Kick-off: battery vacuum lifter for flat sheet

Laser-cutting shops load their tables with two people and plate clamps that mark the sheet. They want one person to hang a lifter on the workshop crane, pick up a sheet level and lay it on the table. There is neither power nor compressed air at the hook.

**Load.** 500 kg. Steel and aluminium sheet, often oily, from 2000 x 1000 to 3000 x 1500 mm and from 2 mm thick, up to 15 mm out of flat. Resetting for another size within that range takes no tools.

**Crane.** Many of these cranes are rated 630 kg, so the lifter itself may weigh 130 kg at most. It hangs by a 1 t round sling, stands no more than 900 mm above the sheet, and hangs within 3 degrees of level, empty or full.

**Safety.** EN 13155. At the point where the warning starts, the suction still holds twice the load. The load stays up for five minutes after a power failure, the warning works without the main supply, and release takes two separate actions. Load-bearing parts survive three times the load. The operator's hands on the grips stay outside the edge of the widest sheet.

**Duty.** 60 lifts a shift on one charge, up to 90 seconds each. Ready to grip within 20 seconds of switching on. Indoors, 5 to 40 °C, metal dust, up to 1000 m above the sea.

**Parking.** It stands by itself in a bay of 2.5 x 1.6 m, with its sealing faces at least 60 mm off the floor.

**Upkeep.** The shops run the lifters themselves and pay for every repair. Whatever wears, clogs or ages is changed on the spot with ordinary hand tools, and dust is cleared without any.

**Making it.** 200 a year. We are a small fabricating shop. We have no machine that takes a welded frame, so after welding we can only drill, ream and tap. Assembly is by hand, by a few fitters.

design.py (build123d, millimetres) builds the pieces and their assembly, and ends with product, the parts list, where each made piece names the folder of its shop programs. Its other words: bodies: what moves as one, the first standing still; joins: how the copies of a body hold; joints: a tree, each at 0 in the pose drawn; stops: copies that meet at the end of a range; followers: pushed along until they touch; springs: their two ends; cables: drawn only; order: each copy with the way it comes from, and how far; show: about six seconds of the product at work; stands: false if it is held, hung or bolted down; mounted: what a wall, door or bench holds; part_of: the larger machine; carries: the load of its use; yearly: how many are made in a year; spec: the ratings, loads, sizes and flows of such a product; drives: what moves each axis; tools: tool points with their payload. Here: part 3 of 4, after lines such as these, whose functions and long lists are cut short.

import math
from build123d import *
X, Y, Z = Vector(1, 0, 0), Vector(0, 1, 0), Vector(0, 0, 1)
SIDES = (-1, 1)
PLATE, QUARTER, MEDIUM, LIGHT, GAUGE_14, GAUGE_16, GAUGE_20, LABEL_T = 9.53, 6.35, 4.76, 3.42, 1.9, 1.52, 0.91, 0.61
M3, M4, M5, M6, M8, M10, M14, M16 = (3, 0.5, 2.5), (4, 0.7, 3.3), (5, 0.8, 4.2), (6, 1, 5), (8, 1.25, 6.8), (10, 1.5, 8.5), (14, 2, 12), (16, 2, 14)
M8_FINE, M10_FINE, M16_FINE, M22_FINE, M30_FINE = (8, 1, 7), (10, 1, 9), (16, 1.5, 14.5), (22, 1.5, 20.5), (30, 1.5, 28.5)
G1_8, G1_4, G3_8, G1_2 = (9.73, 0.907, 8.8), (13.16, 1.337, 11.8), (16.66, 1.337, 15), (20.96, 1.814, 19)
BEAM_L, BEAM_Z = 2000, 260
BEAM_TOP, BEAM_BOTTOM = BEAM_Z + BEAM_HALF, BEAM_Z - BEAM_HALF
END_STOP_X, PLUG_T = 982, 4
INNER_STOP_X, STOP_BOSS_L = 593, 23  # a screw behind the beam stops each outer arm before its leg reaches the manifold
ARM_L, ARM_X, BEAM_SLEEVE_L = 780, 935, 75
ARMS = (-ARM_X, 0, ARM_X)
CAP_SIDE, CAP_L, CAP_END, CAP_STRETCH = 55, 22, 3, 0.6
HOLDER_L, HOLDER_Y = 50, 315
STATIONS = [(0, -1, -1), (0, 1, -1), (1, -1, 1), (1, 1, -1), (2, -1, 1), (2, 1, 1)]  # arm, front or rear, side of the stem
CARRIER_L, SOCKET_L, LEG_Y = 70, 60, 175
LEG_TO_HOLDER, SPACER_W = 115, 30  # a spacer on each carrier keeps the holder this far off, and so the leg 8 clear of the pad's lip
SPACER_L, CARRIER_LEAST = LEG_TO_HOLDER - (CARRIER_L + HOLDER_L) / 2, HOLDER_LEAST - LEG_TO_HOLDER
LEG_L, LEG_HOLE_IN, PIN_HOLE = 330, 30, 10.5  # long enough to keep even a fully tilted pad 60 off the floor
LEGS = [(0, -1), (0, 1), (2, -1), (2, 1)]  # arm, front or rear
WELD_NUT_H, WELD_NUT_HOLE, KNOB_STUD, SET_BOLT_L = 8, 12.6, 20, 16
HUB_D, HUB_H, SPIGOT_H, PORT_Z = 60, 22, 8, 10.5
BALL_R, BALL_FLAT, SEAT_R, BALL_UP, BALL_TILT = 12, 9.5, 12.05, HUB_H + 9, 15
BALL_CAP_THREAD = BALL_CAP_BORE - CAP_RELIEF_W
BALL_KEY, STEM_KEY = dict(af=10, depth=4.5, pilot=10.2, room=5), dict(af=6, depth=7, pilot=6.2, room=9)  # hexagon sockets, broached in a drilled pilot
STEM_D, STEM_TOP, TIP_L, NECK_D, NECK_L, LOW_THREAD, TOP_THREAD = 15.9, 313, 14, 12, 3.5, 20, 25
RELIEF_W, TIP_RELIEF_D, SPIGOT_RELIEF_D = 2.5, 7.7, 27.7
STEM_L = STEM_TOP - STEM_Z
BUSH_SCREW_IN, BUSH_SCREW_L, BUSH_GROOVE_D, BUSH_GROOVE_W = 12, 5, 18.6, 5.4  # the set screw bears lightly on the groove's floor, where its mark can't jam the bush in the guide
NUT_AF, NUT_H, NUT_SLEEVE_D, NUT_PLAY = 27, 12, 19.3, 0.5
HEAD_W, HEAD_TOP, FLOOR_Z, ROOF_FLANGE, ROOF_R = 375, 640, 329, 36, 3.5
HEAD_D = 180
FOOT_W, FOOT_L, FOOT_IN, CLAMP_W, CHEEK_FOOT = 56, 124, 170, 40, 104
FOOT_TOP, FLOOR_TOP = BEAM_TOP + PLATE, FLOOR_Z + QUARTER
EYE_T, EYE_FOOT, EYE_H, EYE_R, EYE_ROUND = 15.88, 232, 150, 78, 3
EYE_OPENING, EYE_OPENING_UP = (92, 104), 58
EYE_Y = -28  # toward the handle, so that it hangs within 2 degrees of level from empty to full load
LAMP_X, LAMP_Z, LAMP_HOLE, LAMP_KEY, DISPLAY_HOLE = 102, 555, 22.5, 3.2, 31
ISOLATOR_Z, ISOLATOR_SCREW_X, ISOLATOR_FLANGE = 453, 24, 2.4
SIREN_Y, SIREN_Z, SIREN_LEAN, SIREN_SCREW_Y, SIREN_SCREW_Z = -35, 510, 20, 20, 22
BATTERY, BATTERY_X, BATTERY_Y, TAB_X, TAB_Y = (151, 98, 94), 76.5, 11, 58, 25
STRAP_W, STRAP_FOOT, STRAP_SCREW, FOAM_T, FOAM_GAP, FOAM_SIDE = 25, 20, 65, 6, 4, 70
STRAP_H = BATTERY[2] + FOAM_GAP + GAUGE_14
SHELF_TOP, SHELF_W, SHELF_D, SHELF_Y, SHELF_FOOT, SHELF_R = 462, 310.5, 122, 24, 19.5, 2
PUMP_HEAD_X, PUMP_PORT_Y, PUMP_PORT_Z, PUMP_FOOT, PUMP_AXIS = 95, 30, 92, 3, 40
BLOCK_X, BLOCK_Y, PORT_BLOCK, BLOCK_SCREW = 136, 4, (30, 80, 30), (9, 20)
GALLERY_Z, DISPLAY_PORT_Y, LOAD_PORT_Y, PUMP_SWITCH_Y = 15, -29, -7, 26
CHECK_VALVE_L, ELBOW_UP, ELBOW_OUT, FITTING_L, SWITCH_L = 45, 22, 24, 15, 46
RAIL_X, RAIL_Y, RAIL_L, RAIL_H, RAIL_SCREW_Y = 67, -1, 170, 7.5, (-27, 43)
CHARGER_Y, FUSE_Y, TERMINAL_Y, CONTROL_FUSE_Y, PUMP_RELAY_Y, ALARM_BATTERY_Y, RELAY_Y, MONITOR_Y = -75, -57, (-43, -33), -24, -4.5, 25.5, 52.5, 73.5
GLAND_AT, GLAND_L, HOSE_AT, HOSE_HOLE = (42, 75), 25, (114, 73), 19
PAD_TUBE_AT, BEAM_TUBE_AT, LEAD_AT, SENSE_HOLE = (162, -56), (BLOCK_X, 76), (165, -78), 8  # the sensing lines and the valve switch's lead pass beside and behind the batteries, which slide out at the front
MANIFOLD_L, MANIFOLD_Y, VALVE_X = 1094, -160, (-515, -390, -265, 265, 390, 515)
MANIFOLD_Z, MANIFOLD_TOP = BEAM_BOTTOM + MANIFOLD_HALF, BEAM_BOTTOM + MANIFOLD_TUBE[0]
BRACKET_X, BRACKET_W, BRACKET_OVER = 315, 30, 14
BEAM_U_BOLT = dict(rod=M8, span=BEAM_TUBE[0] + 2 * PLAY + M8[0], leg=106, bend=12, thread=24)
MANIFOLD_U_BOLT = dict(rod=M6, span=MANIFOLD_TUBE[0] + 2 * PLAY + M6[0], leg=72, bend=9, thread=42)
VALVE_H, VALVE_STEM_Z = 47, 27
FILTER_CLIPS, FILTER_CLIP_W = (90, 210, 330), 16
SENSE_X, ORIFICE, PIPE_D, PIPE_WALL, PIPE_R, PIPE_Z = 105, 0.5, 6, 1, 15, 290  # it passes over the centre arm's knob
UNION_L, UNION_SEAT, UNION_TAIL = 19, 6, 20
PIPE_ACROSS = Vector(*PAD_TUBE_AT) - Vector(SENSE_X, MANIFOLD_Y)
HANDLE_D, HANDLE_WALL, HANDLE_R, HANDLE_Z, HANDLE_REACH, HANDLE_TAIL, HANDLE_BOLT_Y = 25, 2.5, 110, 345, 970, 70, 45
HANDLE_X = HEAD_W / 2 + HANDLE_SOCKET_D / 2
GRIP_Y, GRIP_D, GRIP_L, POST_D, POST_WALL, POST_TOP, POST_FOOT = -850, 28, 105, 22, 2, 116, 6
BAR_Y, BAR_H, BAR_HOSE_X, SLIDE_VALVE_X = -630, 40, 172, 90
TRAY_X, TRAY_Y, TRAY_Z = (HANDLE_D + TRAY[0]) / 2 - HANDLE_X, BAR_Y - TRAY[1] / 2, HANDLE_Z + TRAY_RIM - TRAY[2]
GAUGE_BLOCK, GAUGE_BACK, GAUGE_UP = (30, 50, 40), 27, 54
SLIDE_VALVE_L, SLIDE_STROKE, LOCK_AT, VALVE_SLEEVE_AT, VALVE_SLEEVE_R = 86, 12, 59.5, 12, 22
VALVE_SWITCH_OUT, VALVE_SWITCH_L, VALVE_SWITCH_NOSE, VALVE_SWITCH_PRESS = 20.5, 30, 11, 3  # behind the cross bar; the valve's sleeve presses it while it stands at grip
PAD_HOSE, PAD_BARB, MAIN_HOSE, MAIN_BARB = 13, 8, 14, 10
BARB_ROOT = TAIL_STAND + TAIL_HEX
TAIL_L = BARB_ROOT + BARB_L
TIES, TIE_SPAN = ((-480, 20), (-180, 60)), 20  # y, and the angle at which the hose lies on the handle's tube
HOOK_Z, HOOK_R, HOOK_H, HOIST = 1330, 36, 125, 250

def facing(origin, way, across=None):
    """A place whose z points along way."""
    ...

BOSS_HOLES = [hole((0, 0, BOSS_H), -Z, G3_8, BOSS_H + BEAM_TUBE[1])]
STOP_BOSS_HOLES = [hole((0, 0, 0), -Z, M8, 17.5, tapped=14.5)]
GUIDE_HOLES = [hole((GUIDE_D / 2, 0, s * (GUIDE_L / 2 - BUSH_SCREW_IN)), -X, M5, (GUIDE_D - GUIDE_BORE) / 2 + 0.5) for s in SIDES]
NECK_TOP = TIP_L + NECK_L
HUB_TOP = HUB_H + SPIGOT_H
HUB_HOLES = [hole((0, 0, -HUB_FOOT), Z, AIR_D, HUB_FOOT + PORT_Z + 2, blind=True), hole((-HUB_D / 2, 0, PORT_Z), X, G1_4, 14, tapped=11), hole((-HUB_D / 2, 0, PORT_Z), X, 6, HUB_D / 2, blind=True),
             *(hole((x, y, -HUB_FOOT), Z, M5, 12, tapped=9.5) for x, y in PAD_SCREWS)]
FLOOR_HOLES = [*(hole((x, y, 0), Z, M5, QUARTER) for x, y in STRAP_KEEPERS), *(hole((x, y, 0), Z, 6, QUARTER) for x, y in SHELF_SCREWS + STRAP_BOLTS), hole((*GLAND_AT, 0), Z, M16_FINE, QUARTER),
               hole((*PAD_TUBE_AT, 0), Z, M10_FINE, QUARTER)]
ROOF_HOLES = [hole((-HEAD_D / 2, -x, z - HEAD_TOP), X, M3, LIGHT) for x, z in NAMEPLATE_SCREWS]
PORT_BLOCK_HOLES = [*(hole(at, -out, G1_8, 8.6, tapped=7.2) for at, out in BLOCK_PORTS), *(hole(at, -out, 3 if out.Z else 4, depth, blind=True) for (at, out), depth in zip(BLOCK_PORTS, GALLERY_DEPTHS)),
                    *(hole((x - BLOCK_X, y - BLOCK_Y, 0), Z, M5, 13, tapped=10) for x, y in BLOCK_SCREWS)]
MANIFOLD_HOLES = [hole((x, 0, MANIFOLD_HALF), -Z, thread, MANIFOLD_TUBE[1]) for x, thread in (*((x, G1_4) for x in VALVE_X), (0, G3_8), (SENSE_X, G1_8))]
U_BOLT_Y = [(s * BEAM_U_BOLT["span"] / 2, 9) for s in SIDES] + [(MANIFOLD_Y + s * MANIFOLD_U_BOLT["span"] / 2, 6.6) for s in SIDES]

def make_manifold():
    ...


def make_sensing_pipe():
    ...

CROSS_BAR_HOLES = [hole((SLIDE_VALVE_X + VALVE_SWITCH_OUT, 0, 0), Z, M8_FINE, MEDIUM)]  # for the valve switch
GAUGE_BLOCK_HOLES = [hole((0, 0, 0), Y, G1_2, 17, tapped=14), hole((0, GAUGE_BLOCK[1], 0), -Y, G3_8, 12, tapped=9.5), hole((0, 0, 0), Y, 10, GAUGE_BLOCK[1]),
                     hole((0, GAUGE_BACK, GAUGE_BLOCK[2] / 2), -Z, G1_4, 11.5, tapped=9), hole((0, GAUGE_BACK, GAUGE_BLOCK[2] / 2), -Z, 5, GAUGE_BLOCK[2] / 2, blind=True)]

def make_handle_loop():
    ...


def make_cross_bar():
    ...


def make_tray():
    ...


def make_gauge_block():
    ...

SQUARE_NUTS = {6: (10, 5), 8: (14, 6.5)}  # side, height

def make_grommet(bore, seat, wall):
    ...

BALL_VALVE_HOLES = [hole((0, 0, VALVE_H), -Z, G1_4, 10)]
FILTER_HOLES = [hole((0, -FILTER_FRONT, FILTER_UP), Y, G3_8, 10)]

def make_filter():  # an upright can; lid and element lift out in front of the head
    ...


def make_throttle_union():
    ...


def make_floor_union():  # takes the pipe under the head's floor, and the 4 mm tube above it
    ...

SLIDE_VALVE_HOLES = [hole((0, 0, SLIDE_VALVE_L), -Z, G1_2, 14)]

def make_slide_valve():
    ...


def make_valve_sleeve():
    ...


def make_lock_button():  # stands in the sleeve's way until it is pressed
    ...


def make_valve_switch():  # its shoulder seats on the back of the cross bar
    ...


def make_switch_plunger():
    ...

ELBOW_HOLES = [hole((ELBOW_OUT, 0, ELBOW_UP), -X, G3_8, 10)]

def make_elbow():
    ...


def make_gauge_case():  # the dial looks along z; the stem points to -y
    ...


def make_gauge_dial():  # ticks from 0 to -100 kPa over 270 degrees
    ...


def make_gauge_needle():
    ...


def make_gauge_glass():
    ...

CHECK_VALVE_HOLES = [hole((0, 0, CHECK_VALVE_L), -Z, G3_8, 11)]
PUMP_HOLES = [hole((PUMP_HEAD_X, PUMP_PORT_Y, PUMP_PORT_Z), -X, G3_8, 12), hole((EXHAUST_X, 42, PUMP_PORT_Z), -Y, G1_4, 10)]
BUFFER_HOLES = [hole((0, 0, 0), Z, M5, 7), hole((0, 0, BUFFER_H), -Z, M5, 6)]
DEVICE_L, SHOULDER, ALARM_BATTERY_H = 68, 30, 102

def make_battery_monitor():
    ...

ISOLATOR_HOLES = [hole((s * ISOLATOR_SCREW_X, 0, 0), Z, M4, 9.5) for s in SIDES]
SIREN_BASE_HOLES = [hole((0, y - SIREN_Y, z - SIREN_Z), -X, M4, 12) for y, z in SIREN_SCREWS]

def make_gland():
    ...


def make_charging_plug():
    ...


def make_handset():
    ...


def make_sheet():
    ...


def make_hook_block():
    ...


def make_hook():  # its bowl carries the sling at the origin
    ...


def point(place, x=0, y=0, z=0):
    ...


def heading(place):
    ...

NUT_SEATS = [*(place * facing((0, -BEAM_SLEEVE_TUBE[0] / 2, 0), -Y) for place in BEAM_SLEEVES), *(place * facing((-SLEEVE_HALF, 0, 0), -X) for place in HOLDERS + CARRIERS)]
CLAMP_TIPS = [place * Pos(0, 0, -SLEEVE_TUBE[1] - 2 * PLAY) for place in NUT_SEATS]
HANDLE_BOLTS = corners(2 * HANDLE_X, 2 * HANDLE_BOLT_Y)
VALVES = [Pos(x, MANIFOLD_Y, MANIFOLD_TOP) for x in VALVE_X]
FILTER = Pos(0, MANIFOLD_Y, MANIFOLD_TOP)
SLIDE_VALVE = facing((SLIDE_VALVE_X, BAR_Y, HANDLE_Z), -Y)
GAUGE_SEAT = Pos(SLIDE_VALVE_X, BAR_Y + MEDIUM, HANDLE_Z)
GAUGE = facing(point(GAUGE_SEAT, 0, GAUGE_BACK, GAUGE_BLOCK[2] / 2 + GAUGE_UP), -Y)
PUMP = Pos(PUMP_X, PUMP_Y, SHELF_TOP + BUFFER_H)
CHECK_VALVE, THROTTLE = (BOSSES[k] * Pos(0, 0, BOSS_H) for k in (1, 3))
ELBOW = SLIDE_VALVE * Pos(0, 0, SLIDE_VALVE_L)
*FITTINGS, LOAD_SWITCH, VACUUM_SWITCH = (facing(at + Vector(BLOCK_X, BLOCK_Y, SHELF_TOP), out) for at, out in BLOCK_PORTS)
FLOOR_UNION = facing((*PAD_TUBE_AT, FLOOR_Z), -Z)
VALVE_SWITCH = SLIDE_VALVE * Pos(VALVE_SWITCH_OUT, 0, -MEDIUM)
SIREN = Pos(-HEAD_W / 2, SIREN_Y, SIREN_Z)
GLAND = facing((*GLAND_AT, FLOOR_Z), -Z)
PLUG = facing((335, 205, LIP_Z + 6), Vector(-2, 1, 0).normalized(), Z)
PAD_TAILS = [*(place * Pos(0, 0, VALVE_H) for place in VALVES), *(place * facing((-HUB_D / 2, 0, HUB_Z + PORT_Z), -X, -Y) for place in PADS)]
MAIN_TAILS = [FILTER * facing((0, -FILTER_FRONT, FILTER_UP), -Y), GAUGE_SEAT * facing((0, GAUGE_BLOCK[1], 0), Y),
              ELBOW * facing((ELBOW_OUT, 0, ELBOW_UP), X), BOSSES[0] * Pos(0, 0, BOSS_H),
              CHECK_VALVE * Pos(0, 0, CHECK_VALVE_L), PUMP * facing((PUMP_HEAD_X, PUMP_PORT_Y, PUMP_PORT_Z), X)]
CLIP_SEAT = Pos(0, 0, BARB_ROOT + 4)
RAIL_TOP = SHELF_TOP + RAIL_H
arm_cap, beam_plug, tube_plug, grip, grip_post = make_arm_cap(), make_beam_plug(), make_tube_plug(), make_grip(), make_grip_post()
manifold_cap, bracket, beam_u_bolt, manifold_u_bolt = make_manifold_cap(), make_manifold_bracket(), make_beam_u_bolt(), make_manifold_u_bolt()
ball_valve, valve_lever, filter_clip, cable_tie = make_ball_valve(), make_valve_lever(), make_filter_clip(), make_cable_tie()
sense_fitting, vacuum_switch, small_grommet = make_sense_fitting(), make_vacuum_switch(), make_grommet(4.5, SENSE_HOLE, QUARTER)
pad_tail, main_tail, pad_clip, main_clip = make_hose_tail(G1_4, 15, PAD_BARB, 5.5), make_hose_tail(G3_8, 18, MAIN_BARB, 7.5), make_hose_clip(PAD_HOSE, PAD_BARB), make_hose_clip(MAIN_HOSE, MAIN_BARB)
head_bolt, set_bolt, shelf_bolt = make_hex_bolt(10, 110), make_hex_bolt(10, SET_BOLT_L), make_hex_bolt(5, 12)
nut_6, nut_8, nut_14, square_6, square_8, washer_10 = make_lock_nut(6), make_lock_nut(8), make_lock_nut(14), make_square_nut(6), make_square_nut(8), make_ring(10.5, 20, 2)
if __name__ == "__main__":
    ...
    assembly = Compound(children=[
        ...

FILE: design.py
        Pos(RAIL_X, MONITOR_Y, RAIL_TOP) * make_battery_monitor(),  # Battery monitor-1
        GLAND * make_gland(),  # Cable gland-1
        PLUG * make_charging_plug(),  # Charging plug-1
        Pos(0, MANIFOLD_Y, MANIFOLD_Z) * make_manifold(),  # Manifold-1
        *[facing((s * MANIFOLD_L / 2, MANIFOLD_Y, MANIFOLD_Z), X * s) * manifold_cap for s in SIDES],  # Manifold cap
        *[Pos(s * BRACKET_X, 0, BEAM_BOTTOM - PLATE) * bracket for s in SIDES],  # Manifold bracket
        *[Pos(s * BRACKET_X, 0, BEAM_TOP + M8[0] / 2) * beam_u_bolt for s in SIDES],  # Beam U-bolt
        *[Pos(s * BRACKET_X, MANIFOLD_Y, MANIFOLD_TOP + M6[0] / 2) * manifold_u_bolt for s in SIDES],  # Manifold U-bolt
        *[facing((s * BRACKET_X, y, BEAM_BOTTOM - PLATE), -Z) * nut_8 for s in SIDES for y, d in U_BOLT_Y[:2]],  # Nut M8
        *[facing((s * BRACKET_X, y, BEAM_BOTTOM - PLATE), -Z) * nut_6 for s in SIDES for y, d in U_BOLT_Y[2:]],  # Nut M6
        *[place * ball_valve for place in VALVES],  # Ball valve
        *[place * Pos(0, 0, VALVE_STEM_Z) * valve_lever for place in VALVES],  # Valve lever
        FILTER * make_filter(),  # Filter-1
        *[FILTER * Rot(0, 0, a) * filter_clip for a in FILTER_CLIPS],  # Filter clip
        *[place * sense_fitting for place in FITTINGS],  # Sensing fitting
        Pos(SENSE_X, MANIFOLD_Y, MANIFOLD_TOP) * make_throttle_union(),  # Throttle union-1
        facing((SENSE_X, MANIFOLD_Y, PIPE_Z), Z, PIPE_ACROSS) * make_sensing_pipe(),  # Sensing pipe-1
        FLOOR_UNION * make_floor_union(),  # Floor union-1
        Pos(0, 0, HANDLE_Z) * make_handle_loop(),  # Handle loop-1
        facing((0, BAR_Y + MEDIUM, HANDLE_Z), -Y) * make_cross_bar(),  # Cross bar-1
        Pos(TRAY_X, TRAY_Y, TRAY_Z) * make_tray(),  # Tray-1
        *[Pos(s * HANDLE_X, GRIP_Y, HANDLE_Z) * grip_post for s in SIDES],  # Grip post
        *[Pos(s * HANDLE_X, GRIP_Y, HANDLE_Z + POST_TOP) * grip for s in SIDES],  # Grip
        *[facing((s * HANDLE_X, HANDLE_TAIL, HANDLE_Z), Y) * tube_plug for s in SIDES],  # Tube plug
        *[Pos(x, y, HANDLE_Z + HANDLE_D / 2 + SET_BOLT_L) * set_bolt for x, y in HANDLE_BOLTS],  # Handle bolt
        SLIDE_VALVE * make_slide_valve(),  # Slide valve-1
        SLIDE_VALVE * Pos(0, 0, VALVE_SLEEVE_AT) * make_valve_sleeve(),  # Valve sleeve-1
        SLIDE_VALVE * facing((0, -9, LOCK_AT), -Y) * make_lock_button(),  # Lock button-1
        VALVE_SWITCH * make_valve_switch(),  # Valve switch-1
        VALVE_SWITCH * make_switch_plunger(),  # Switch plunger-1
        ELBOW * make_elbow(),  # Elbow-1
        GAUGE_SEAT * make_gauge_block(),  # Gauge block-1
        GAUGE * make_gauge_case(),  # Gauge-1
        GAUGE * Pos(0, 0, 10) * make_gauge_dial(),  # Gauge dial-1
        GAUGE * Pos(0, 0, 11) * Rot(0, 0, 10) * make_gauge_needle(),  # Gauge needle-1
        GAUGE * Pos(0, 0, 15) * make_gauge_glass(),  # Gauge glass-1
        *[place * pad_tail for place in PAD_TAILS],  # Pad hose tail
        *[place * main_tail for place in MAIN_TAILS],  # Main hose tail
        *[place * CLIP_SEAT * pad_clip for place in PAD_TAILS],  # Pad hose clip
        *[place * CLIP_SEAT * main_clip for place in MAIN_TAILS],  # Main hose clip
        *[Pos(HANDLE_X, y, HANDLE_Z) * Rot(0, angle, 0) * facing((0, 0, 0), Y, -X) * cable_tie for y, angle in TIES],  # Cable tie
        facing((BAR_HOSE_X, BAR_Y, HANDLE_Z), Y) * make_grommet(MAIN_HOSE + 1, HOSE_HOLE, MEDIUM),  # Bar grommet-1
        Pos(*HOSE_AT, FLOOR_Z) * make_grommet(MAIN_HOSE + 1, HOSE_HOLE, QUARTER),  # Floor grommet-1
        *[Pos(*spot, FLOOR_Z) * small_grommet for spot in (LEAD_AT, BEAM_TUBE_AT)],  # Small grommet
        Pos(*HOSE_AT, SHELF_TOP - GAUGE_14) * make_grommet(MAIN_HOSE + 1, HOSE_HOLE, GAUGE_14),  # Shelf grommet-1
        Pos(*BEAM_TUBE_AT, SHELF_TOP - GAUGE_14) * make_grommet(4.5, SENSE_HOLE, GAUGE_14),  # Tube grommet-1
        facing(SIREN.position, X) * make_grommet(4.5, SENSE_HOLE, PLATE),  # Siren grommet-1
        Pos(TRAY_X, TRAY_Y - 3, TRAY_Z + GAUGE_14) * make_handset(),  # Crane handset-1
        Pos(0, 0, 0) * make_sheet(),  # Sheet-1
        Pos(0, EYE_Y, HOOK_Z) * Rot(0, 0, 90) * make_hook(),  # Crane hook-1
        Pos(0, EYE_Y, HOOK_Z + HOOK_H) * make_hook_block(),  # Hook block-1
    ])


# ---------------------------------------------------------------- pieces

ORANGE, ZINC, BLACK, HOSE_FINISH, STEEL = "#f9692c paint", "zinc steel", "black plastic", "#bfaeb0 plastic", "mild steel S235"


def thread(size, start, end, male=False):
    return {"male": male, "d": size[0], "pitch": size[1], "from": list(start), "to": list(end)}


def male(size, start, end):
    """A male thread along z."""
    return thread(size, (0, 0, start), (0, 0, end), True)


def tapped(holes):
    return [thread(h["thread"], h["at"], h["at"] + h["way"] * h["tapped"]) for h in holes if h["thread"]]


def u_bolt_threads(size):
    return [thread(size["rod"], (0, s * size["span"] / 2, -size["leg"]), (0, s * size["span"] / 2, size["thread"] - size["leg"]), True) for s in SIDES]

MADE = {  # material, finish, threads
    "Beam": (STEEL, ORANGE), "Bulkhead": (STEEL, ORANGE), "Port boss": (STEEL, ORANGE, tapped(BOSS_HOLES)), "Stop boss": (STEEL, ORANGE, tapped(STOP_BOSS_HOLES)),
    "Cross arm": (STEEL, ZINC), "Arm stop": (STEEL, ZINC), "Beam sleeve": (STEEL, ZINC), "Holder sleeve": (STEEL, ZINC), "Stem guide": (STEEL, ZINC, tapped(GUIDE_HOLES)),
    "Carrier sleeve": (STEEL, ZINC), "Carrier spacer": (STEEL, ZINC), "Leg socket": (STEEL, ZINC), "Leg": (STEEL, ZINC), "Guide bush": ("phosphor bronze", "bronze"),
    "Stem": ("steel C45", ZINC, [male(M10, 0, TIP_L - RELIEF_W), male(M16, NECK_TOP, NECK_TOP + LOW_THREAD), male(M14, STEM_L - TOP_THREAD, STEM_L)]),
    **{name: ("free-cutting steel 11SMnPb30", ZINC, [thread(size, (0, 0, 0), (0, 0, NUT_H))]) for name, size in (("Top spring nut", M14), ("Low spring nut", M16))},
    "Spring collar": ("free-cutting steel 11SMnPb30", ZINC), "Load spring": ("spring steel", ZINC), "Landing spring": ("spring steel", ZINC),
    "Ball": ("steel C45", "steel", [thread(M10, (0, 0, BALL_KEY["room"] - BALL_FLAT), (0, 0, BALL_FLAT))]),
    "Ball cap": ("free-cutting steel 11SMnPb30", ZINC, [thread(M30_FINE, (0, 0, 0), (0, 0, BALL_CAP_THREAD))]),
    "Pad hub": ("free-cutting steel 11SMnPb30", ZINC, [male(M30_FINE, HUB_H + 2.5, HUB_TOP), *tapped(HUB_HOLES)]),
    "Pad": ("rubber NBR", "black rubber"), "Pad plate": ("aluminium 6061-T6", "aluminium"),
    "Left cheek": (STEEL, ORANGE), "Right cheek": (STEEL, ORANGE), "Handle socket": (STEEL, ORANGE), "Head foot": (STEEL, ORANGE),
    "Head floor": (STEEL, ORANGE, tapped(FLOOR_HOLES)), "Head roof": (STEEL, ORANGE, tapped(ROOF_HOLES)), "Lifting eye": ("structural steel S355", ORANGE),
    "Clamp plate": (STEEL, ORANGE), "Front cover": ("steel DC01", ORANGE), "Rear cover": ("steel DC01", ORANGE),
    "Nameplate": ("stainless steel 304", "stainless steel"), "Rating plate": ("aluminium 5052-H32", "aluminium"), "Warning plate": ("aluminium 5052-H32", "aluminium"),
    "Shelf": ("galvanised steel DX51D", ZINC), "Battery strap": ("galvanised steel DX51D", ZINC), "Port block": ("aluminium 6061-T6", "aluminium", tapped(PORT_BLOCK_HOLES)),
    "Manifold": (STEEL, ORANGE, tapped(MANIFOLD_HOLES)), "Manifold cap": (STEEL, ORANGE), "Manifold bracket": (STEEL, ORANGE),
    "Beam U-bolt": (STEEL, ZINC, u_bolt_threads(BEAM_U_BOLT)), "Manifold U-bolt": (STEEL, ZINC, u_bolt_threads(MANIFOLD_U_BOLT)),
    "Handle loop": ("structural steel S355", ORANGE), "Cross bar": (STEEL, ORANGE, tapped(CROSS_BAR_HOLES)), "Tray": ("steel DC01", ORANGE), "Grip post": (STEEL, ORANGE),
    "Gauge block": ("aluminium 6061-T6", "aluminium", tapped(GAUGE_BLOCK_HOLES)), "Sensing pipe": ("stainless steel 304", "stainless steel"),
}
STANDARD = {
    "End stop screw": "ISO4762 M8x12", "Arm stop screw": "ISO4762 M6x10", "Carrier bolt": "ISO4017 M10x16", "Lock nut": "ISO4035 M14", "Pad screw": "ISO10642 M5x12",
    "Head bolt": "ISO4017 M10x110", "Head washer": "ISO7089 M10", "Clinch nut": "CLINCH M5", "Cover screw": "ISO7380 M5x16",
    "Nameplate screw": "ISO7380 M3x5", "Rivet": "RIVET 2.5x2.13", "Isolator screw": "ISO4762 M4x12", "Siren screw": "ISO4762 M4x20", "Screw M5": "ISO4762 M5x8", "Shelf bolt": "ISO4017 M5x12",
    "Strap bolt": "ISO4762 M5x12", "Cable gland": "GLAND M16", "Nut M8": "ISO7040 M8", "Nut M6": "ISO7040 M6", "Handle bolt": "ISO4017 M10x16",
}
BALL_VALVE_UNIT, FILTER_UNIT, GAUGE_UNIT = "ball valve G1/4 male-female with lever", "vacuum inlet filter with element 64 x 45, G3/8 ports", "vacuum gauge 63 mm, 0 to -100 kPa, G1/4"
SLIDE_VALVE_UNIT, DISPLAY_UNIT = "3/2 hand slide valve G1/2 with lock button", "digital vacuum switch 12 V 0.5 W, 30 mm square, 100 mA output"
ISOLATOR_UNIT, SIREN_UNIT, LEGEND_UNIT = "rotary isolator 32 A with 90 degree detent", "siren with beacon 12 V 3 W", "legend holder for 22 mm panel parts"
VALVE_SWITCH_UNIT = "sealed plunger limit switch M8x1, 1 A, makes after 0.5 mm of its travel"
PUMP_UNIT = "twin-head diaphragm vacuum pump with DC motor 12 V 90 W, 4 m3/h, -85 kPa"
BOUGHT = {  # name in the trade, material, finish, grams, threads
    "Drain plug": ("hexagon plug G3/8", "brass", "brass", 28, [male(G3_8, -9, 0)]),
    "Beam plug": ("ribbed plug for square tube 80 x 4", "HDPE", BLACK, 28), "Arm cap": ("rubber cap for square tube 50", "rubber", "black rubber", 22), "Tube plug": ("rubber plug for tube 25 x 2.5", "rubber", "black rubber", 5),
    "Weld nut": ("DIN 929 hexagon weld nut M10", STEEL, ZINC, 10, [thread(M10, (0, 0, -1.1), (0, 0, WELD_NUT_H))]),  # those on the head take its orange coat
    **{name: (f"DIN 928 square weld nut M{size[0]}", STEEL, "steel", grams, [thread(size, (0, 0, 0), (0, 0, SQUARE_NUTS[size[0]][1]))]) for name, size, grams in (("End stop nut", M8, 7), ("Arm stop nut", M6, 3))},
    "Star knob": ("DIN 6336 star knob 40 with steel screw M10x20", "steel", BLACK, 38, [male(M10, 0, KNOB_STUD)]),  # its grip is a thermoset
    "Leg pin": ("ball detent pin 10 x 60", "steel", ZINC, 46), "Grip": ("rubber grip 22 x 105", "rubber", "black rubber", 30),
    "Cable tie": ("cable tie 4 x 200", "PA6", BLACK, 1), "Bar grommet": ("grommet 15 x 19 x 5", "rubber", "black rubber", 2),
    "Floor grommet": ("grommet 15 x 19 x 6.4", "rubber", "black rubber", 2), "Small grommet": ("grommet 4.5 x 8 x 6.4", "rubber", "black rubber", 1),
    "Shelf grommet": ("grommet 15 x 19 x 2", "rubber", "black rubber", 1), "Tube grommet": ("grommet 4.5 x 8 x 2", "rubber", "black rubber", 1), "Siren grommet": ("grommet 4.5 x 8 x 9.5", "rubber", "black rubber", 1),
    "Strap keeper": ("DIN 923 shoulder screw M5 x 2.5", "steel", ZINC, 4, [male(M5, -7, 0)]),
    "Bush screw": ("ISO 4026 set screw M5x5", "steel", ZINC, 1, [male(M5, -BUSH_SCREW_L, 0)]),
    "Pad hose tail": ("hose tail G1/4 x 8", "brass", "nickel", 17, [male(G1_4, -8, 0)]), "Main hose tail": ("hose tail G3/8 x 10", "brass", "nickel", 26, [male(G3_8, -8, 0)]),
    "Pad hose clip": ("worm-drive hose clip 8-16", "stainless steel 304", "stainless steel", 9), "Main hose clip": ("worm-drive hose clip 10-16", "stainless steel 304", "stainless steel", 9),
    "Ball valve": (BALL_VALVE_UNIT, "brass", "brass", 75, [male(G1_4, -6, 0), *tapped(BALL_VALVE_HOLES)]), "Valve lever": (BALL_VALVE_UNIT, "steel", "#5a1418 plastic", 18),
    "Filter": (FILTER_UNIT, "steel", "black paint", 420, [male(G3_8, -6, 0), *tapped(FILTER_HOLES)]), "Filter clip": (FILTER_UNIT, "steel", ZINC, 8),
    "Sensing fitting": ("push-in fitting G1/8 x 4", "brass", "nickel", 9, [male(G1_8, -5, 0)]),
    "Throttle fitting": ("push-in fitting G3/8 x 4 with 0.5 mm orifice", "brass", "nickel", 24, [male(G3_8, -5, 0)]),
    "Throttle union": ("cutting-ring union G1/8 x 6 with strainer and 0.5 mm orifice", "steel", ZINC, 16, [male(G1_8, -5, 0)]),
    "Floor union": ("bulkhead union M10x1, 6 mm cutting ring to 4 mm push-in", "steel", ZINC, 22, [male(M10_FINE, -9, 0)]),
    "Valve switch": (VALVE_SWITCH_UNIT, "brass", "nickel", 14, [male(M8_FINE, 0, VALVE_SWITCH_NOSE)]), "Switch plunger": (VALVE_SWITCH_UNIT, "stainless steel 304", "stainless steel", 1),
    "Slide valve": (SLIDE_VALVE_UNIT, "brass", "nickel", 230, [male(G1_2, -17, 0), *tapped(SLIDE_VALVE_HOLES)]),
    "Valve sleeve": (SLIDE_VALVE_UNIT, "aluminium", "#1276c4 paint", 95), "Lock button": (SLIDE_VALVE_UNIT, "steel", "steel", 1),
    "Elbow": ("elbow G1/2 male x G3/8 female", "brass", "nickel", 110, [male(G1_2, -11, 0), *tapped(ELBOW_HOLES)]),
    "Gauge": (GAUGE_UNIT, "stainless steel 304", "chrome", 150, [thread(G1_4, (0, -GAUGE_UP - 8, 0), (0, -GAUGE_UP, 0), True)]),
    "Gauge dial": (GAUGE_UNIT, "aluminium", "white paint", 6), "Gauge needle": (GAUGE_UNIT, "aluminium", "black paint", 1), "Gauge glass": (GAUGE_UNIT, "PC", "clear", 6),
    "Non-return valve": ("non-return valve G3/8 for vacuum, opens at 1 kPa, with 0.1 mm strainer", "brass", "brass", 110, [male(G3_8, -10, 0), *tapped(CHECK_VALVE_HOLES)]),
    "Vacuum switch": ("diaphragm vacuum switch G1/8, 2 A, closes at -65 kPa, opens at -72 kPa", "brass", "brass", 90, [male(G1_8, -7, 0)]),
    "Load switch": ("diaphragm vacuum switch G1/8, 2 A, closed from -2 to -100 kPa", "brass", "brass", 90, [male(G1_8, -7, 0)]),
    "Vacuum pump": (PUMP_UNIT, "aluminium", "aluminium", 2950, tapped(PUMP_HOLES)), "Pump rotor": (PUMP_UNIT, "steel", "steel", 650),
    "Silencer": ("sintered silencer G1/4", "brass", "bronze", 18, [male(G1_4, -8, 0)]),
    "Pump buffer": ("rubber buffer 15 x 15 with two steel M5 inserts", "rubber", "black rubber", 8, tapped(BUFFER_HOLES)),
    "Battery": ("sealed lead-acid battery 12 V 12 Ah", "ABS", "dark grey plastic", 3700), "Battery pad": ("self-adhesive EPDM foam strip 25 x 6", "foam", "black rubber", 5),
    "Control fuse": ("rail fuse terminal with 2 A fuse 5 x 20", "PA6", "grey plastic", 18),
    "DIN rail": ("DIN rail TS 35 x 7.5 x 170", "steel", ZINC, 57), "Fuse holder": ("rail fuse holder 32 A with 15 A time-lag fuse 10 x 38", "PA6", "white plastic", 60),
    "Terminal block": ("rail distribution terminal, five ways, 32 A", "PA6", "grey plastic", 25), "Relay": ("changeover relay 12 V 15 A with diode, on rail socket", "PC", "dark grey plastic", 85),
    "Pump relay": ("motor relay 12 V 40 A with flywheel diodes for coil and motor, on rail socket", "PA6", BLACK, 95),
    "Battery monitor": ("rail undervoltage relay 12 V, opens 3 s after 11.3 V", "PC", "light grey plastic", 65),
    "Alarm battery": ("rail battery module, sealed lead-acid 12 V 0.8 Ah, with 1 A fuse", "ABS", "dark grey plastic", 420),
    "Alarm charger": ("rail DC-UPS controller 12 V 1 A, 9 to 16 V in, with step-up charger 13.7 V 0.2 A, battery load test and battery-good contact", "PC", "light grey plastic", 90),
    "Red lamp": ("LED pilot lamp 22 mm red 12 V 0.3 W", "PC", "#5c1020 plastic", 20, [male(M22_FINE, -16, 0)]),
    "Green lamp": ("LED pilot lamp 22 mm green 12 V 0.3 W", "PC", "#35e06a plastic", 20, [male(M22_FINE, -16, 0)]),
    "Lamp nut": ("panel nut M22x1.5", "PA6", BLACK, 3, [thread(M22_FINE, (0, 0, 0), (0, 0, 8))]),
    "Legend holder": (LEGEND_UNIT, "ABS", BLACK, 2), "Legend card": (LEGEND_UNIT, "ABS", "white plastic", 1),
    "Vacuum display": (DISPLAY_UNIT, "PBT-GF30", "light grey plastic", 40), "Display window": (DISPLAY_UNIT, "acrylic", "#58c832 plastic", 1),
    "Display clip": ("panel clip for a 30 mm switch", "acetal (POM)", BLACK, 6),
    "Isolator plate": (ISOLATOR_UNIT, "PC", "#f5c431 plastic", 35, tapped(ISOLATOR_HOLES)), "Isolator knob": (ISOLATOR_UNIT, "PC", "#9c1428 plastic", 30),
    "Isolator switch": (ISOLATOR_UNIT, "PA6", BLACK, 110),
    "Siren base": (SIREN_UNIT, "ABS", "white plastic", 130, tapped(SIREN_BASE_HOLES)), "Beacon lens": (SIREN_UNIT, "PC", "#12299a plastic", 60), "Siren horn": (SIREN_UNIT, "ABS", "white plastic", 70),
    "Charging plug": ("shrouded DC charging plug 12 V 15 A", "PVC", BLACK, 12),
}
PROPS = {
    "Crane handset": ("the crane's radio handset", "ABS", "#26221e plastic", 350), "Sheet": ("aluminium sheet 2440 x 1220 x 2", "aluminium", "aluminium", 16070),
    "Crane hook": ("crane hook 1 t with swivel", "steel", "blackened steel", 1100), "Hook block": ("crane hook 1 t with swivel", "steel", "blackened steel", 1100),
}
pieces = {
    **{name: {"folder": name.lower().replace(" ", "_").replace("-", "_"), **dict(zip(("material", "finish", "threads"), row))} for name, row in MADE.items()},
    **{name: {"bought": standard, "finish": "grey plastic" if name == "Cable gland" else ZINC} for name, standard in STANDARD.items()},
    **{name: dict(zip(("bought", "material", "finish", "grams", "threads"), row)) for name, row in BOUGHT.items()},
    **{name: dict(zip(("bought", "material", "finish", "grams"), row), prop=True) for name, row in PROPS.items()},
}


# ---------------------------------------------------------------- hoses and wires

def copies(name, *numbers):
    return [f"{name}-{n}" for n in numbers]


def run(corners_, radii, body="frame"):
    """Straights joined by bends."""
    spots = [Vector(p) for p in corners_]
    ways = [(b - a).normalized() for a, b in zip(spots, spots[1:])]
    through = [(spots[0], ways[0])]
    for corner, before, after, radius in zip(spots[1:], ways, ways[1:], radii):
        half = math.radians(before.get_angle(after)) / 2
        middle = corner + (after - before).normalized() * radius * (1 / math.cos(half) - 1)
        through += [(corner - before * radius * math.tan(half), before), (middle, (before + after).normalized()), (corner + after * radius * math.tan(half), after)]
    return [[body, list(p), list(way)] for p, way in [*through, (spots[-1], ways[-1])]]


def flowing(spots, first, last, bodies):
    """A smooth way through spots that leaves along first and arrives along last."""
    spots = [Vector(p) for p in spots]
    ways = [first, *(((b - a).normalized() * (c - b).length + (c - b).normalized() * (b - a).length).normalized() for a, b, c in zip(spots, spots[1:], spots[2:])), last]
    return [[body, list(p), list(way)] for body, p, way in zip(bodies, spots, ways)]


def hose(diameter, start, spots, end, bodies=None):
    """Wire-reinforced PVC hose, pushed over the barbs of two tails."""
    bodies = bodies or ["frame"] * (len(spots) + 2)
    middle = flowing([point(start, z=TAIL_L), *spots, point(end, z=TAIL_L)], heading(start), -heading(end), bodies)
    return {"d": diameter, "finish": HOSE_FINISH, "through": [["frame", list(point(start, z=BARB_ROOT)), list(heading(start))], *middle, [bodies[-1], list(point(end, z=BARB_ROOT)), list(-heading(end))]]}


def wire(diameter, colour, *corners_):
    return {"d": diameter, "finish": f"{colour} plastic", "through": run(corners_, [3.3 * diameter] * len(corners_))}


def entry(y, x, across=0):
    return Vector(RAIL_X + x, y + across, RAIL_TOP + (ALARM_BATTERY_H if y == ALARM_BATTERY_Y else SHOULDER))


def over(spot, z):
    return Vector(spot.X, spot.Y, z)


def tab(battery_side, pole):
    return Vector(battery_side * BATTERY_X + TAB_X, BATTERY_Y - pole * TAB_Y, FLOOR_TOP + BATTERY[2] + 5)


def into(spot, z):
    """Along at height z, then down into a terminal."""
    return over(spot, z), spot


def hop(diameter, colour, start, z, end, *between):
    """Up from one terminal, along at height z, and down into another."""
    return wire(diameter, colour, start, over(start, z), *((x, y, z) for x, y in between), *into(end, z))


def along_handle(y, span, angle):
    """A spot beside the handle's right tube; the angle rises from its inner side."""
    return Vector(HANDLE_X - span * math.cos(math.radians(angle)), y, HANDLE_Z + span * math.sin(math.radians(angle)))


def link(pole, colour):
    """From battery to battery, over the right one's strap."""
    start, end = tab(-1, pole), tab(1, pole)
    over_strap = [Vector(BATTERY_X + s * STRAP_W * 0.8, start.Y, FLOOR_TOP + STRAP_H + 4) for s in SIDES]
    return wire(4, colour, start + X * 4, start + X * 12, *over_strap, end - X * 12, end - X * 4)


PAD_HOSES = [  # valve, pad, the way between
    (1, 0, [(-432, -183, 370), (-492, -215, 345), (-548, -255, 263), (-599, -290, 178), (-665, -320, 112), (-745, -332, 68), (-840, -322, 40)]),
    (0, 1, [(-548, -90, 385), (-598, 20, 350), (-620, 90, 268), (-657, 170, 150), (-715, 238, 78), (-800, 295, 40)]),
    (2, 2, [(-268, -210, 370), (-268, -268, 325), (-250, -305, 230), (-190, -322, 125), (-103, -320, 56)]),
    (3, 3, [(260, -112, 378), (250, -15, 392), (250, 95, 382), (240, 195, 310), (208, 272, 175), (130, 312, 62)]),
    (4, 4, [(414, -170, 368), (464, -186, 388), (526, -212, 372), (588, -237, 330), (639, -260, 268), (690, -290, 186), (752, -320, 107), (825, -328, 58)]),
    (5, 5, [(550, -135, 378), (640, -60, 398), (712, 40, 347), (745, 105, 260), (780, 190, 135), (835, 278, 56)]),
]
TIE_STEPS = sorted([*((y + past, angle) for y, angle in TIES for past in (-8, 8)), tuple((a + b) / 2 for a, b in zip(*TIES))])  # each side of a tie, and half-way between them
TIED = [along_handle(y, TIE_SPAN, angle) for y, angle in TIE_STEPS]
TIED_LEAD = [along_handle(y, HANDLE_D / 2 + 2.3, angle - 26) for y, angle in TIE_STEPS]  # the valve switch's lead lies sheltered in the groove under the hose
LEAD_END = point(VALVE_SWITCH, z=-VALVE_SWITCH_L)
ELBOW_TIP = point(MAIN_TAILS[2], z=TAIL_L)
PLUS, MINUS = TERMINAL_Y
FRONT_IN = GAUGE_16 - HEAD_D / 2
LAMP_BACK, DISPLAY_BACK, ISOLATOR_Y, ISOLATOR_TOP = 39 - HEAD_D / 2, 34 - HEAD_D / 2, FRONT_IN + 28, ISOLATOR_Z + 21
SLING_Z = HEAD_TOP + EYE_OPENING_UP + EYE_OPENING[1] / 2 - 6
TUBE_ENDS, GALLERY = [point(FLOOR_UNION, z=-UNION_TAIL), *(point(place, z=FITTING_L) for place in (*FITTINGS, THROTTLE))], SHELF_TOP + GALLERY_Z
FILTER_ENDS = [point(place, z=BARB_ROOT) for place in MAIN_TAILS[:2]]
FILTER_HOSE = [FILTER_ENDS[0], FILTER_ENDS[0] - Y * 34, (0, -283, HANDLE_Z), (0, -365, HANDLE_Z), FILTER_ENDS[1] + Y * 49, FILTER_ENDS[1]]  # it rises over the front centre stem

# Main rail: 12 V, 24 Ah from two batteries in parallel, through the 15 A time-lag fuse and the 32 A isolator to the plus terminal; 8 A with the pump running.
#   Pump, 7.5 A, and 27 A as it starts: the 40 A contact of Pump relay-1, 2.5 mm2 out and back; 4 mm2 from the batteries.
#   Behind the 2 A control fuse, 1 A: the pump relay's coil, through the vacuum switch on the beam (two cores); the battery monitor (two cores); the display; Alarm charger-1.
#   The pump starts at -65 kPa, 5 ahead of the alarm, and stops at -72, where it still draws 0.6 m3/h; past the non-return valve it reaches that up to 1000 m above the sea.
#   Relay-1 pulls in only while the display reads over 60% vacuum at the manifold, the monitor reads over 11.3 V (three cores from each to its socket) and the charger finds the alarm's battery good.
#   A blown fuse, a loose lead, a flat or failed battery, a broken sensing line or the isolator turned off therefore drops it, just as a leak does.
# Alarm rail: 12 V, 0.3 A, from Alarm charger-1: four cores to Relay-1's socket, for the rail and the battery-good contact. The main rail feeds it; when that fails, the alarm's own 0.8 Ah battery does, for over 1.5 hours.
#   The charger steps the main rail up to hold this battery (two cores, 1 A fuse) at 13.7 V, and tries it under load at switch-on and every minute.
#   The rail reaches Relay-1's contact through two switches in parallel, two cores each: the valve switch, closed while the slide valve stands at grip, and the load switch, closed while there is vacuum in the pads.
#   Either one arms the alarm, so it is silent only when the valve is pulled back and the pads have let go.
#   Green lamp: the make contact. Red lamp, with the siren beside it: the break contact. Two cores each.
# The charging lead, H05VV-F 2 x 1.5 mm2, joins behind the 15 A fuse. There is no stop button: the isolator cuts the pump, and the non-return valve keeps the load.
# The batteries' leads end in insulated push-on plugs. The leads to the front cover are cut 200 longer than drawn, so that it can be laid on the handle
cables = [
    *(hose(PAD_HOSE, PAD_TAILS[valve], spots, PAD_TAILS[6 + k], ["frame"] * (len(spots) - 1) + [f"holder {k + 1}"] * 2 + [f"pad {k + 1}"]) for valve, k, spots in PAD_HOSES),
    {"d": MAIN_HOSE, "finish": HOSE_FINISH, "through": run(FILTER_HOSE, (43, 90, 150, 110))},
    hose(MAIN_HOSE, MAIN_TAILS[2], [ELBOW_TIP + Vector(29.7, 12.3, 0), ELBOW_TIP + Vector(41.5, 46, 0), (BAR_HOSE_X, BAR_Y - 6, HANDLE_Z), (BAR_HOSE_X, BAR_Y + 12, HANDLE_Z), (177, -550, 347), *TIED, (201, -138, 367),
                                    (224, -95, 369), (233, 5, 368), (242, 76, 358), (250, 113, 340), (256, 126, 308), (259, 111, 274)], MAIN_TAILS[3]),
    hose(MAIN_HOSE, MAIN_TAILS[4], [(343, 172, 254), (275, 196, 243), (175, 150, 240), (120, 88, 275), (*HOSE_AT, FLOOR_Z - 8), (*HOSE_AT, FLOOR_Z + 14), (*HOSE_AT, SHELF_TOP),
                                    (*HOSE_AT, SHELF_TOP + 50), (99, 71, 546)], MAIN_TAILS[5]),
    wire(4, "blue", TUBE_ENDS[0], over(TUBE_ENDS[0], 380), (165, -68, 440), (165, -68, GALLERY), (BLOCK_X, -68, GALLERY), TUBE_ENDS[1]),  # sensing tubes
    wire(4, "blue", TUBE_ENDS[4], TUBE_ENDS[4] + Y * 17, (392, 84, 232), (200, 84, 232), (*BEAM_TUBE_AT, 300), (*BEAM_TUBE_AT, GALLERY), TUBE_ENDS[2]),
    wire(4, "blue", TUBE_ENDS[3], over(TUBE_ENDS[3], LAMP_Z - 7), (0, TUBE_ENDS[3].Y, LAMP_Z - 7), (0, DISPLAY_BACK + 8, LAMP_Z - 7)),
    link(1, "red"), link(-1, "black"),
    wire(4, "red", tab(1, 1) - Y * 3.2, tab(1, 1) - Y * 22, (122, FUSE_Y, 450), (122, FUSE_Y, 516), *into(entry(FUSE_Y, 27, -4), 516)),
    wire(4, "black", tab(-1, -1) + Z * 3, over(tab(-1, -1), 451), (24, -41, 451), (24, -41, 524), *into(entry(MINUS, -14), 524)),
    hop(4, "red", entry(FUSE_Y, -27, -4), 516, Vector(10, ISOLATOR_Y, ISOLATOR_TOP)),
    hop(4, "red", Vector(-10, ISOLATOR_Y, ISOLATOR_TOP), 516, entry(PLUS, -28)),
    hop(3.5, "red", entry(PLUS, -14), 525, entry(PUMP_RELAY_Y, -20, -6)),  # the pump's circuit
    wire(3.5, "red", point(PUMP, 8, -33, PUMP_AXIS), point(PUMP, 8, -52, PUMP_AXIS), *into(entry(PUMP_RELAY_Y, -29, -6), PUMP.position.Z + PUMP_AXIS)),
    wire(3.5, "black", point(PUMP, -8, -33, PUMP_AXIS), point(PUMP, -8, -58, PUMP_AXIS), *into(entry(MINUS, -28), PUMP.position.Z + PUMP_AXIS)),
    hop(3, "red", entry(PLUS, 14), 513, entry(CONTROL_FUSE_Y, 27)),  # the control circuit
    hop(3, "red", entry(CONTROL_FUSE_Y, -27), 524, entry(PUMP_RELAY_Y, -29, 6)),
    hop(3, "black", entry(MINUS, 14), 519, entry(PUMP_RELAY_Y, 20, -6)),
    hop(4, "grey", point(VACUUM_SWITCH, z=SWITCH_L), 555, entry(PUMP_RELAY_Y, 29, 6)),
    hop(4, "grey", entry(PUMP_RELAY_Y, 29, -6), 516, entry(MONITOR_Y, 27, -4), (116, 25)),
    hop(4, "grey", entry(MONITOR_Y, 27, 4), 519, entry(RELAY_Y, 29, -6)),
    wire(4, "grey", (8, DISPLAY_BACK, LAMP_Z + 8), (8, -20, LAMP_Z + 8), (26, -10, 582), *into(entry(RELAY_Y, -29, -6), 582)),
    hop(3, "red", entry(CONTROL_FUSE_Y, -20), 536, entry(CHARGER_Y, -27, 4), (45, -58)),  # the alarm's circuit
    hop(3, "black", entry(MINUS, 28), 524, entry(CHARGER_Y, 27, 4)),
    hop(4, "grey", entry(CHARGER_Y, -27, -4), 589, entry(ALARM_BATTERY_Y, -27)),
    wire(4, "grey", entry(CHARGER_Y, 27, -4), over(entry(CHARGER_Y, 27, -4), 530), (78, -74, 544), (74, -60, 580), (62, 15, 580), *into(entry(RELAY_Y, -20, -6), 580)),
    {"d": 4, "finish": "grey plastic", "through": [
        *flowing([LEAD_END, (120, -568, 341), (148, -550, 335), (176, -532, 334), (186, -508, 340), *TIED_LEAD, (185, -146, 346), (171, -116, 320), (166, -96, 311)], Y, Y, ["frame"] * 13),
        *run([(166, -94, 311), (*LEAD_AT, 311), (*LEAD_AT, 548), (LEAD_AT[0], RELAY_Y + 6, 548), *into(entry(RELAY_Y, -20, 6), 548)], [13] * 4)]},
    hop(4, "grey", point(LOAD_SWITCH, z=SWITCH_L), 561, entry(RELAY_Y, 20, -6), (116, 45)),
    wire(4, "grey", (LAMP_X, LAMP_BACK, LAMP_Z), (LAMP_X, -28, LAMP_Z), (108, 44, 528), *into(entry(RELAY_Y, 20, 6), 528)),
    wire(4, "grey", (-LAMP_X, LAMP_BACK, LAMP_Z), (-LAMP_X, -20, LAMP_Z), (-60, -12, 598), (34, -12, 598), *into(entry(RELAY_Y, -29, 6), 598)),
    wire(4, "grey", point(SIREN, -2), point(SIREN, 35), (-LAMP_X, LAMP_BACK - 6, SIREN_Z), (-LAMP_X, LAMP_BACK - 6, LAMP_Z - 10)),
    wire(2.8, "red", point(GLAND, -1.5, 0, -8), over(point(GLAND, -1.5), 444), (10, 0, 444), (10, FRONT_IN + 46, 444)),
    wire(2.8, "black", point(GLAND, 1.5, 0, -8), over(point(GLAND, 1.5), 449), *into(tab(1, -1) + Z * 3, 449)),
    {"d": 7, "finish": "black rubber", "through": flowing([point(GLAND, z=GLAND_L), (100, 96, 205), (88, 190, 40), (130, 280, 5.5), (281, 311, 5.5), (590, 275, 5.5), (790, 306, 5.5), (846, 282, 5.5), (800, 252, 5.5), (623, 248, 5.5),
                                                           (437, 178, 5.5), point(PLUG)], -Z, heading(PLUG), ["frame"] * 2 + ["sheet"] * 10)},
    {"d": 24, "finish": "#3a3836 fabric", "through": [["hook", [0, EYE_Y, HOOK_Z - 12], [0, 0, -1]], ["frame", [0, EYE_Y, HEAD_TOP + EYE_H], [0, 0, -1]]]},  # the sling: one loop through hook and eye, drawn as straight strands
    *({"d": 20, "finish": "#3a3836 fabric", "through": [["hook", [x, EYE_Y + end * 19, HOOK_Z], [0, 0, -1]], ["frame", [x, EYE_Y + end * 19, SLING_Z], [0, 0, -1]]]} for x in (-17, 0, 17) for end in SIDES),
]


# ---------------------------------------------------------------- order of assembly

FOOT_NUTS, SOCKET_NUTS = range(14, 18), range(18, 22)
ON_RAIL = ["Battery monitor-1", "Relay-1", "Alarm battery-1", "Pump relay-1", "Control fuse-1", "Terminal block-2", "Terminal block-1", "Fuse holder-1", "Alarm charger-1"]


def put(names, way=None, travel=40):
    names = [names] if isinstance(names, str) else names
    return {"put": names, **({"from": list(way), "travel": travel} if way else {})}


def group(name, *steps):
    return {"group": name, "steps": list(steps)}


def tail(kind, *numbers):
    """Hose tails, each with the clip that its hose brings along."""
    places = {"Pad": PAD_TAILS, "Main": MAIN_TAILS}[kind]
    return [put(f"{kind} hose {part}-{n}", heading(places[n - 1])) for n in numbers for part in ("tail", "clip")]


def pad_unit(k):
    """A holder with its stem and pad, built on the bench."""
    n, knob_side = k + 1, heading(NUT_SEATS[3 + k])
    return [group(f"holder {n}", put(f"Holder sleeve-{n}"), put(f"Stem guide-{n}", -knob_side), put(f"Weld nut-{n + 3}", knob_side),
                  put(f"Guide bush-{2 * n - 1}", -Z), put(f"Guide bush-{2 * n}", Z), put(copies("Bush screw", 2 * n - 1, 2 * n), -knob_side)),
            group(f"cup {n}", put(f"Pad plate-{n}"), put(f"Pad-{n}", Z)),
            group(f"pad {n}", put(f"Stem-{n}"), put(f"Low spring nut-{n}", -Z, 120), put(f"Ball cap-{n}", -Z), put(f"Ball-{n}", -Z), put(f"Pad hub-{n}", -Z),
                  *tail("Pad", n + 6), put(f"@cup {n}", -Z), put(copies("Pad screw", *range(4 * n - 3, 4 * n + 1)), -Z),
                  put(f"Landing spring-{n}", Z, 260), put(f"@holder {n}", Z, 180), put(f"Spring collar-{n}", Z, 120),
                  put(f"Load spring-{n}", Z, 120), put(f"Top spring nut-{n}", Z, 100), put(f"Lock nut-{n}", Z))]


def arm_unit(arm):
    """A cross arm with its leg carriers and both pads."""
    n, steps, before = arm + 1, [], []
    for j, (on, end) in enumerate(LEGS, 1):
        if on == arm:
            out = heading(NUT_SEATS[8 + j])
            before.append(group(f"carrier {j}", put(f"Carrier sleeve-{j}"), put(f"Leg socket-{j}", -out), put(f"Carrier spacer-{j}", Y * end), put(f"Weld nut-{j + 9}", out)))
            steps += [put(f"@carrier {j}", Y * end, 270), put(f"Carrier bolt-{j}", out), put(f"Leg-{j}", Z, 80), put(f"Leg pin-{j}", -Y * end, 80)]
    for k, (on, end, side) in enumerate(STATIONS):
        if on == arm:
            before += pad_unit(k)
            steps += [put(f"@pad {k + 1}", Y * end, 120), put(f"Star knob-{k + 4}", X * -side), put(f"Arm cap-{k + 1}", Y * end), put(f"Arm stop screw-{k + 1}", Z)]
    welded = [put(f"Beam sleeve-{n}", Z), put(f"Weld nut-{n}", -Y), put(f"Arm stop nut-{2 * n - 1}", -Y), put(f"Arm stop nut-{2 * n}", Y), put(copies("Arm stop", 2 * n - 1, 2 * n), -Z)]
    return [*before, group(f"arm {n}", put(f"Cross arm-{n}"), *welded, *steps)]


# Each weldment is coated before anything is fitted to it. Hoses and wires go on with their tails and terminals, before the covers
order = [
    put("Beam-1"), put(copies("Port boss", 1, 2, 4) + copies("Stop boss", 1, 2), Y), put("Port boss-3", -Z),  # the ports are tapped and the tube is washed out while its ends are open
    put("Bulkhead-1", -X, 60), put("Bulkhead-2", X, 60), put("End stop nut-1", -X), put("End stop nut-2", X),
    *arm_unit(1), put("@arm 2", -X, 1100), put("Star knob-2", -Y), put(copies("End stop screw", 3, 4), Y),
    put("Drain plug-1", -Z), put(["Non-return valve-1", "Throttle fitting-1"], Y), *tail("Main", 4, 5),
    group("pump", put(["Vacuum pump-1", "Pump rotor-1"]), put("Silencer-1", Y), *tail("Main", 6)),
    group("block", put("Port block-1"), put("Sensing fitting-1", -Y), put("Sensing fitting-2", Y), put("Sensing fitting-3", Z), put("Load switch-1", Z), put("Vacuum switch-1", Z)),
    group("shelf", put("Shelf-1"), put(copies("Clinch nut", 9, 10), -Z), put(copies("Clinch nut", 11, 12, 13, 14), Z), put(["Shelf grommet-1", "Tube grommet-1"], -Z),
          put(copies("Pump buffer", 1, 2, 3, 4), Z), put(copies("Screw M5", 1, 2, 3, 4), -Z), put("@block", Z), put(copies("Screw M5", 5, 6), -Z),
          put("DIN rail-1", Z), put(copies("Screw M5", 11, 12), Z), *(put(name, Z, 120) for name in ON_RAIL), put("@pump", Z, 130), put(copies("Screw M5", 7, 8, 9, 10), Z, 120)),
    group("front", put("Front cover-1"), put(copies("Clinch nut", 1, 2), X), put(copies("Clinch nut", 3, 4), -X), put(["Rating plate-1", "Warning plate-1"], -Y), put(copies("Rivet", *range(1, 9)), -Y),
          put(["Legend holder-1", "Legend card-1"], -Y), put(["Legend holder-2", "Legend card-2"], -Y), put(["Red lamp-1", "Green lamp-1"], -Y, 50), put(copies("Lamp nut", 1, 2), Y, 50),
          put(["Vacuum display-1", "Display window-1"], -Y, 50), put("Display clip-1", Y, 50),
          put(["Isolator plate-1", "Isolator knob-1"], -Y), put("Isolator switch-1", Y), put(copies("Isolator screw", 1, 2), Y)),
    group("rear", put("Rear cover-1"), put(copies("Clinch nut", 5, 6), X), put(copies("Clinch nut", 7, 8), -X)),
    *(group(f"battery {n}", put(f"Battery strap-{n}"), put(f"Clinch nut-{14 + n}", Z), put(f"Battery pad-{n}", -Z, 110), put(f"Battery-{n}", -Z, 110)) for n in (1, 2)),
    group("head", put("Head roof-1"), put("Lifting eye-1", -Z, 200), put("Left cheek-1", -X), put("Right cheek-1", X), put("Head floor-1", Y, 200), put(copies("Head foot", 1, 2), -Z),
          put(copies("Weld nut", *FOOT_NUTS), Z), put("Handle socket-1", -X), put("Handle socket-2", X), put(copies("Weld nut", *SOCKET_NUTS), Z),
          put("Nameplate-1", -Y), put(copies("Nameplate screw", 1, 2, 3, 4), -Y),
          put("Siren grommet-1", -X), put(["Siren base-1", "Beacon lens-1", "Siren horn-1"], -X), {"put": copies("Siren screw", 1, 2), "path": [[30, 0, 0], [0, -HEAD_D, 0]]},
          put(["Floor grommet-1", "Small grommet-1", "Small grommet-2", "Cable gland-1", "Floor union-1"], -Z), {"put": copies("Strap keeper", 1, 2), "path": [[0, 0, 20], [0, HEAD_D, 0]]},
          put("@shelf", Y, 190), put(copies("Shelf bolt", 1, 2, 3, 4), -Z), put("@battery 1", -Y, 190), put("@battery 2", -Y, 190), put(copies("Strap bolt", 1, 2), -Z), put("@front", -Y, 70), put("@rear", Y),
          put(copies("Cover screw", 1, 2, 5, 6), -X), put(copies("Cover screw", 3, 4, 7, 8), X)),
    put(copies("Beam U-bolt", 1, 2), Z, 120), put(copies("Manifold bracket", 1, 2), -Z), put(copies("Nut M8", 1, 2, 3, 4), -Z),
    group("manifold", put("Manifold-1"), put("Manifold cap-1", -X), put("Manifold cap-2", X), put(["Filter-1", *copies("Filter clip", 1, 2, 3)], Z), *tail("Main", 1),
          put("Throttle union-1", Z), put("Sensing pipe-1", Z),
          *(put([f"Ball valve-{n}", f"Valve lever-{n}"], Z) for n in range(1, 7)), *tail("Pad", *range(1, 7))),
    put("@manifold", Z, 160), put(copies("Manifold U-bolt", 1, 2), Z, 90), put(copies("Nut M6", 1, 2, 3, 4), -Z, 50),
    put("@head", Z, 80), put(copies("Clamp plate", 1, 2), -Z), put(copies("Head washer", 1, 2, 3, 4), -Z), put(copies("Head bolt", 1, 2, 3, 4), -Z, 130),
    group("handle", put("Handle loop-1"), put("Cross bar-1", Y, 720), put("Tray-1", Z, 70), put(copies("Grip post", 1, 2), Z), put(copies("Grip", 1, 2), Z, 120), put(copies("Tube plug", 1, 2), Y), put("Bar grommet-1", -Y),
          put(["Valve switch-1", "Switch plunger-1"], Y), put(["Slide valve-1", "Valve sleeve-1", "Lock button-1"], -Y), put("Gauge block-1", Y), put("Elbow-1", -Y), *tail("Main", 3, 2),
          put(["Gauge-1", "Gauge dial-1", "Gauge needle-1", "Gauge glass-1"], Z)),
    put("@handle", -Y, 200), put(copies("Handle bolt", 1, 2, 3, 4), Z),
    *arm_unit(0), put("@arm 1", -X, 200), *arm_unit(2), put("@arm 3", X, 200), put(copies("Star knob", 1, 3), -Y),
    put(copies("End stop screw", 1, 2), Z), put("Beam plug-1", -X), put("Beam plug-2", X),
    {"put": copies("Cable tie", 1, 2), "in_place": "tied"},
    put("Crane handset-1", Z, 60), put("Sheet-1", -Z), put("Charging plug-1", Z), put(["Crane hook-1", "Hook block-1"], Z),
]

# ---------------------------------------------------------------- bodies, joints and joins

def placed(steps):
    return [name for step in steps for name in (placed(step["steps"]) if "group" in step else step["put"]) if name[0] != "@"]


bodies, joints, stops, springs, joins = {}, [], [], [], []


def joint(name, kind, on, members, at, axis, limits=None, ends=(), **words):
    """A body of that name, the joint that moves it, and the pairs that meet at the ends of its range."""
    bodies[name] = members
    joints.append({"name": name, "type": kind, "on": on, "moves": name, "at": list(at), "axis": list(axis), **({"range": limits} if limits else {}), **words})
    stops.extend({"joint": name, "at": limit, "between": pair} for limit, pair in zip(limits or (), ends) if pair)


def clamp(name, on, screw, k):
    joint(name, "screw", on, [screw], CLAMP_TIPS[k].position, heading(CLAMP_TIPS[k]), [0, 3600], pitch=M10[1], comes_out=True)


STOP_REACH = 6.5 + BEAM_SLEEVE_L / 2  # from a stop screw to the middle of the arm that meets its head
ARM_OUT, ARM_IN = END_STOP_X - STOP_REACH - ARM_X, ARM_X - INNER_STOP_X - STOP_REACH
CENTRE_SHIFT = FOOT_IN - BEAM_SLEEVE_L / 2
HOLDER_OUT = ARM_L / 2 + CAP_END - CAP_L - HOLDER_L / 2 - HOLDER_Y
CARRIER_OUT, CARRIER_IN = HOLDER_Y - LEG_TO_HOLDER - LEG_Y, LEG_Y - CARRIER_LEAST
LEG_DROP = LEG_L - 2 * LEG_HOLE_IN
RAISED = {"hoist": -HOIST}

for arm, x in enumerate(ARMS):
    n, name = arm + 1, f"arm {arm + 1}"
    members = [f"Cross arm-{n}", f"Beam sleeve-{n}", f"Weld nut-{n}", *(f"{piece}-{k}" for piece in ("Arm cap", "Arm stop", "Arm stop screw", "Arm stop nut") for k in (2 * n - 1, 2 * n))]
    words = dict(after={f"arm clamp {n}": 360}, holds_by=[f"Star knob-{n}", "Beam-1"])
    if x:
        joint(name, "slide", "frame", members, (x, 0, BEAM_Z), X * (arm - 1), [-ARM_IN, ARM_OUT],
              [[f"Beam sleeve-{n}", screw] for screw in copies("End stop screw", arm // 2 + 3, arm // 2 + 1)], **words)
    else:
        joint(name, "slide", "frame", members, (x, 0, BEAM_Z), X, [-CENTRE_SHIFT, CENTRE_SHIFT], [[f"Beam sleeve-{n}", foot] for foot in copies("Head foot", 1, 2)], **words)
    clamp(f"arm clamp {n}", name, f"Star knob-{n}", arm)
    joins += [[f"Beam sleeve-{n}", f"Cross arm-{n}", "weld"], [f"Weld nut-{n}", f"Beam sleeve-{n}", "weld"],
              *([f"{piece}-{k}", f"Cross arm-{n}", how] for piece, how in (("Arm cap", "press"), ("Arm stop", "weld"), ("Arm stop nut", "weld")) for k in (2 * n - 1, 2 * n))]
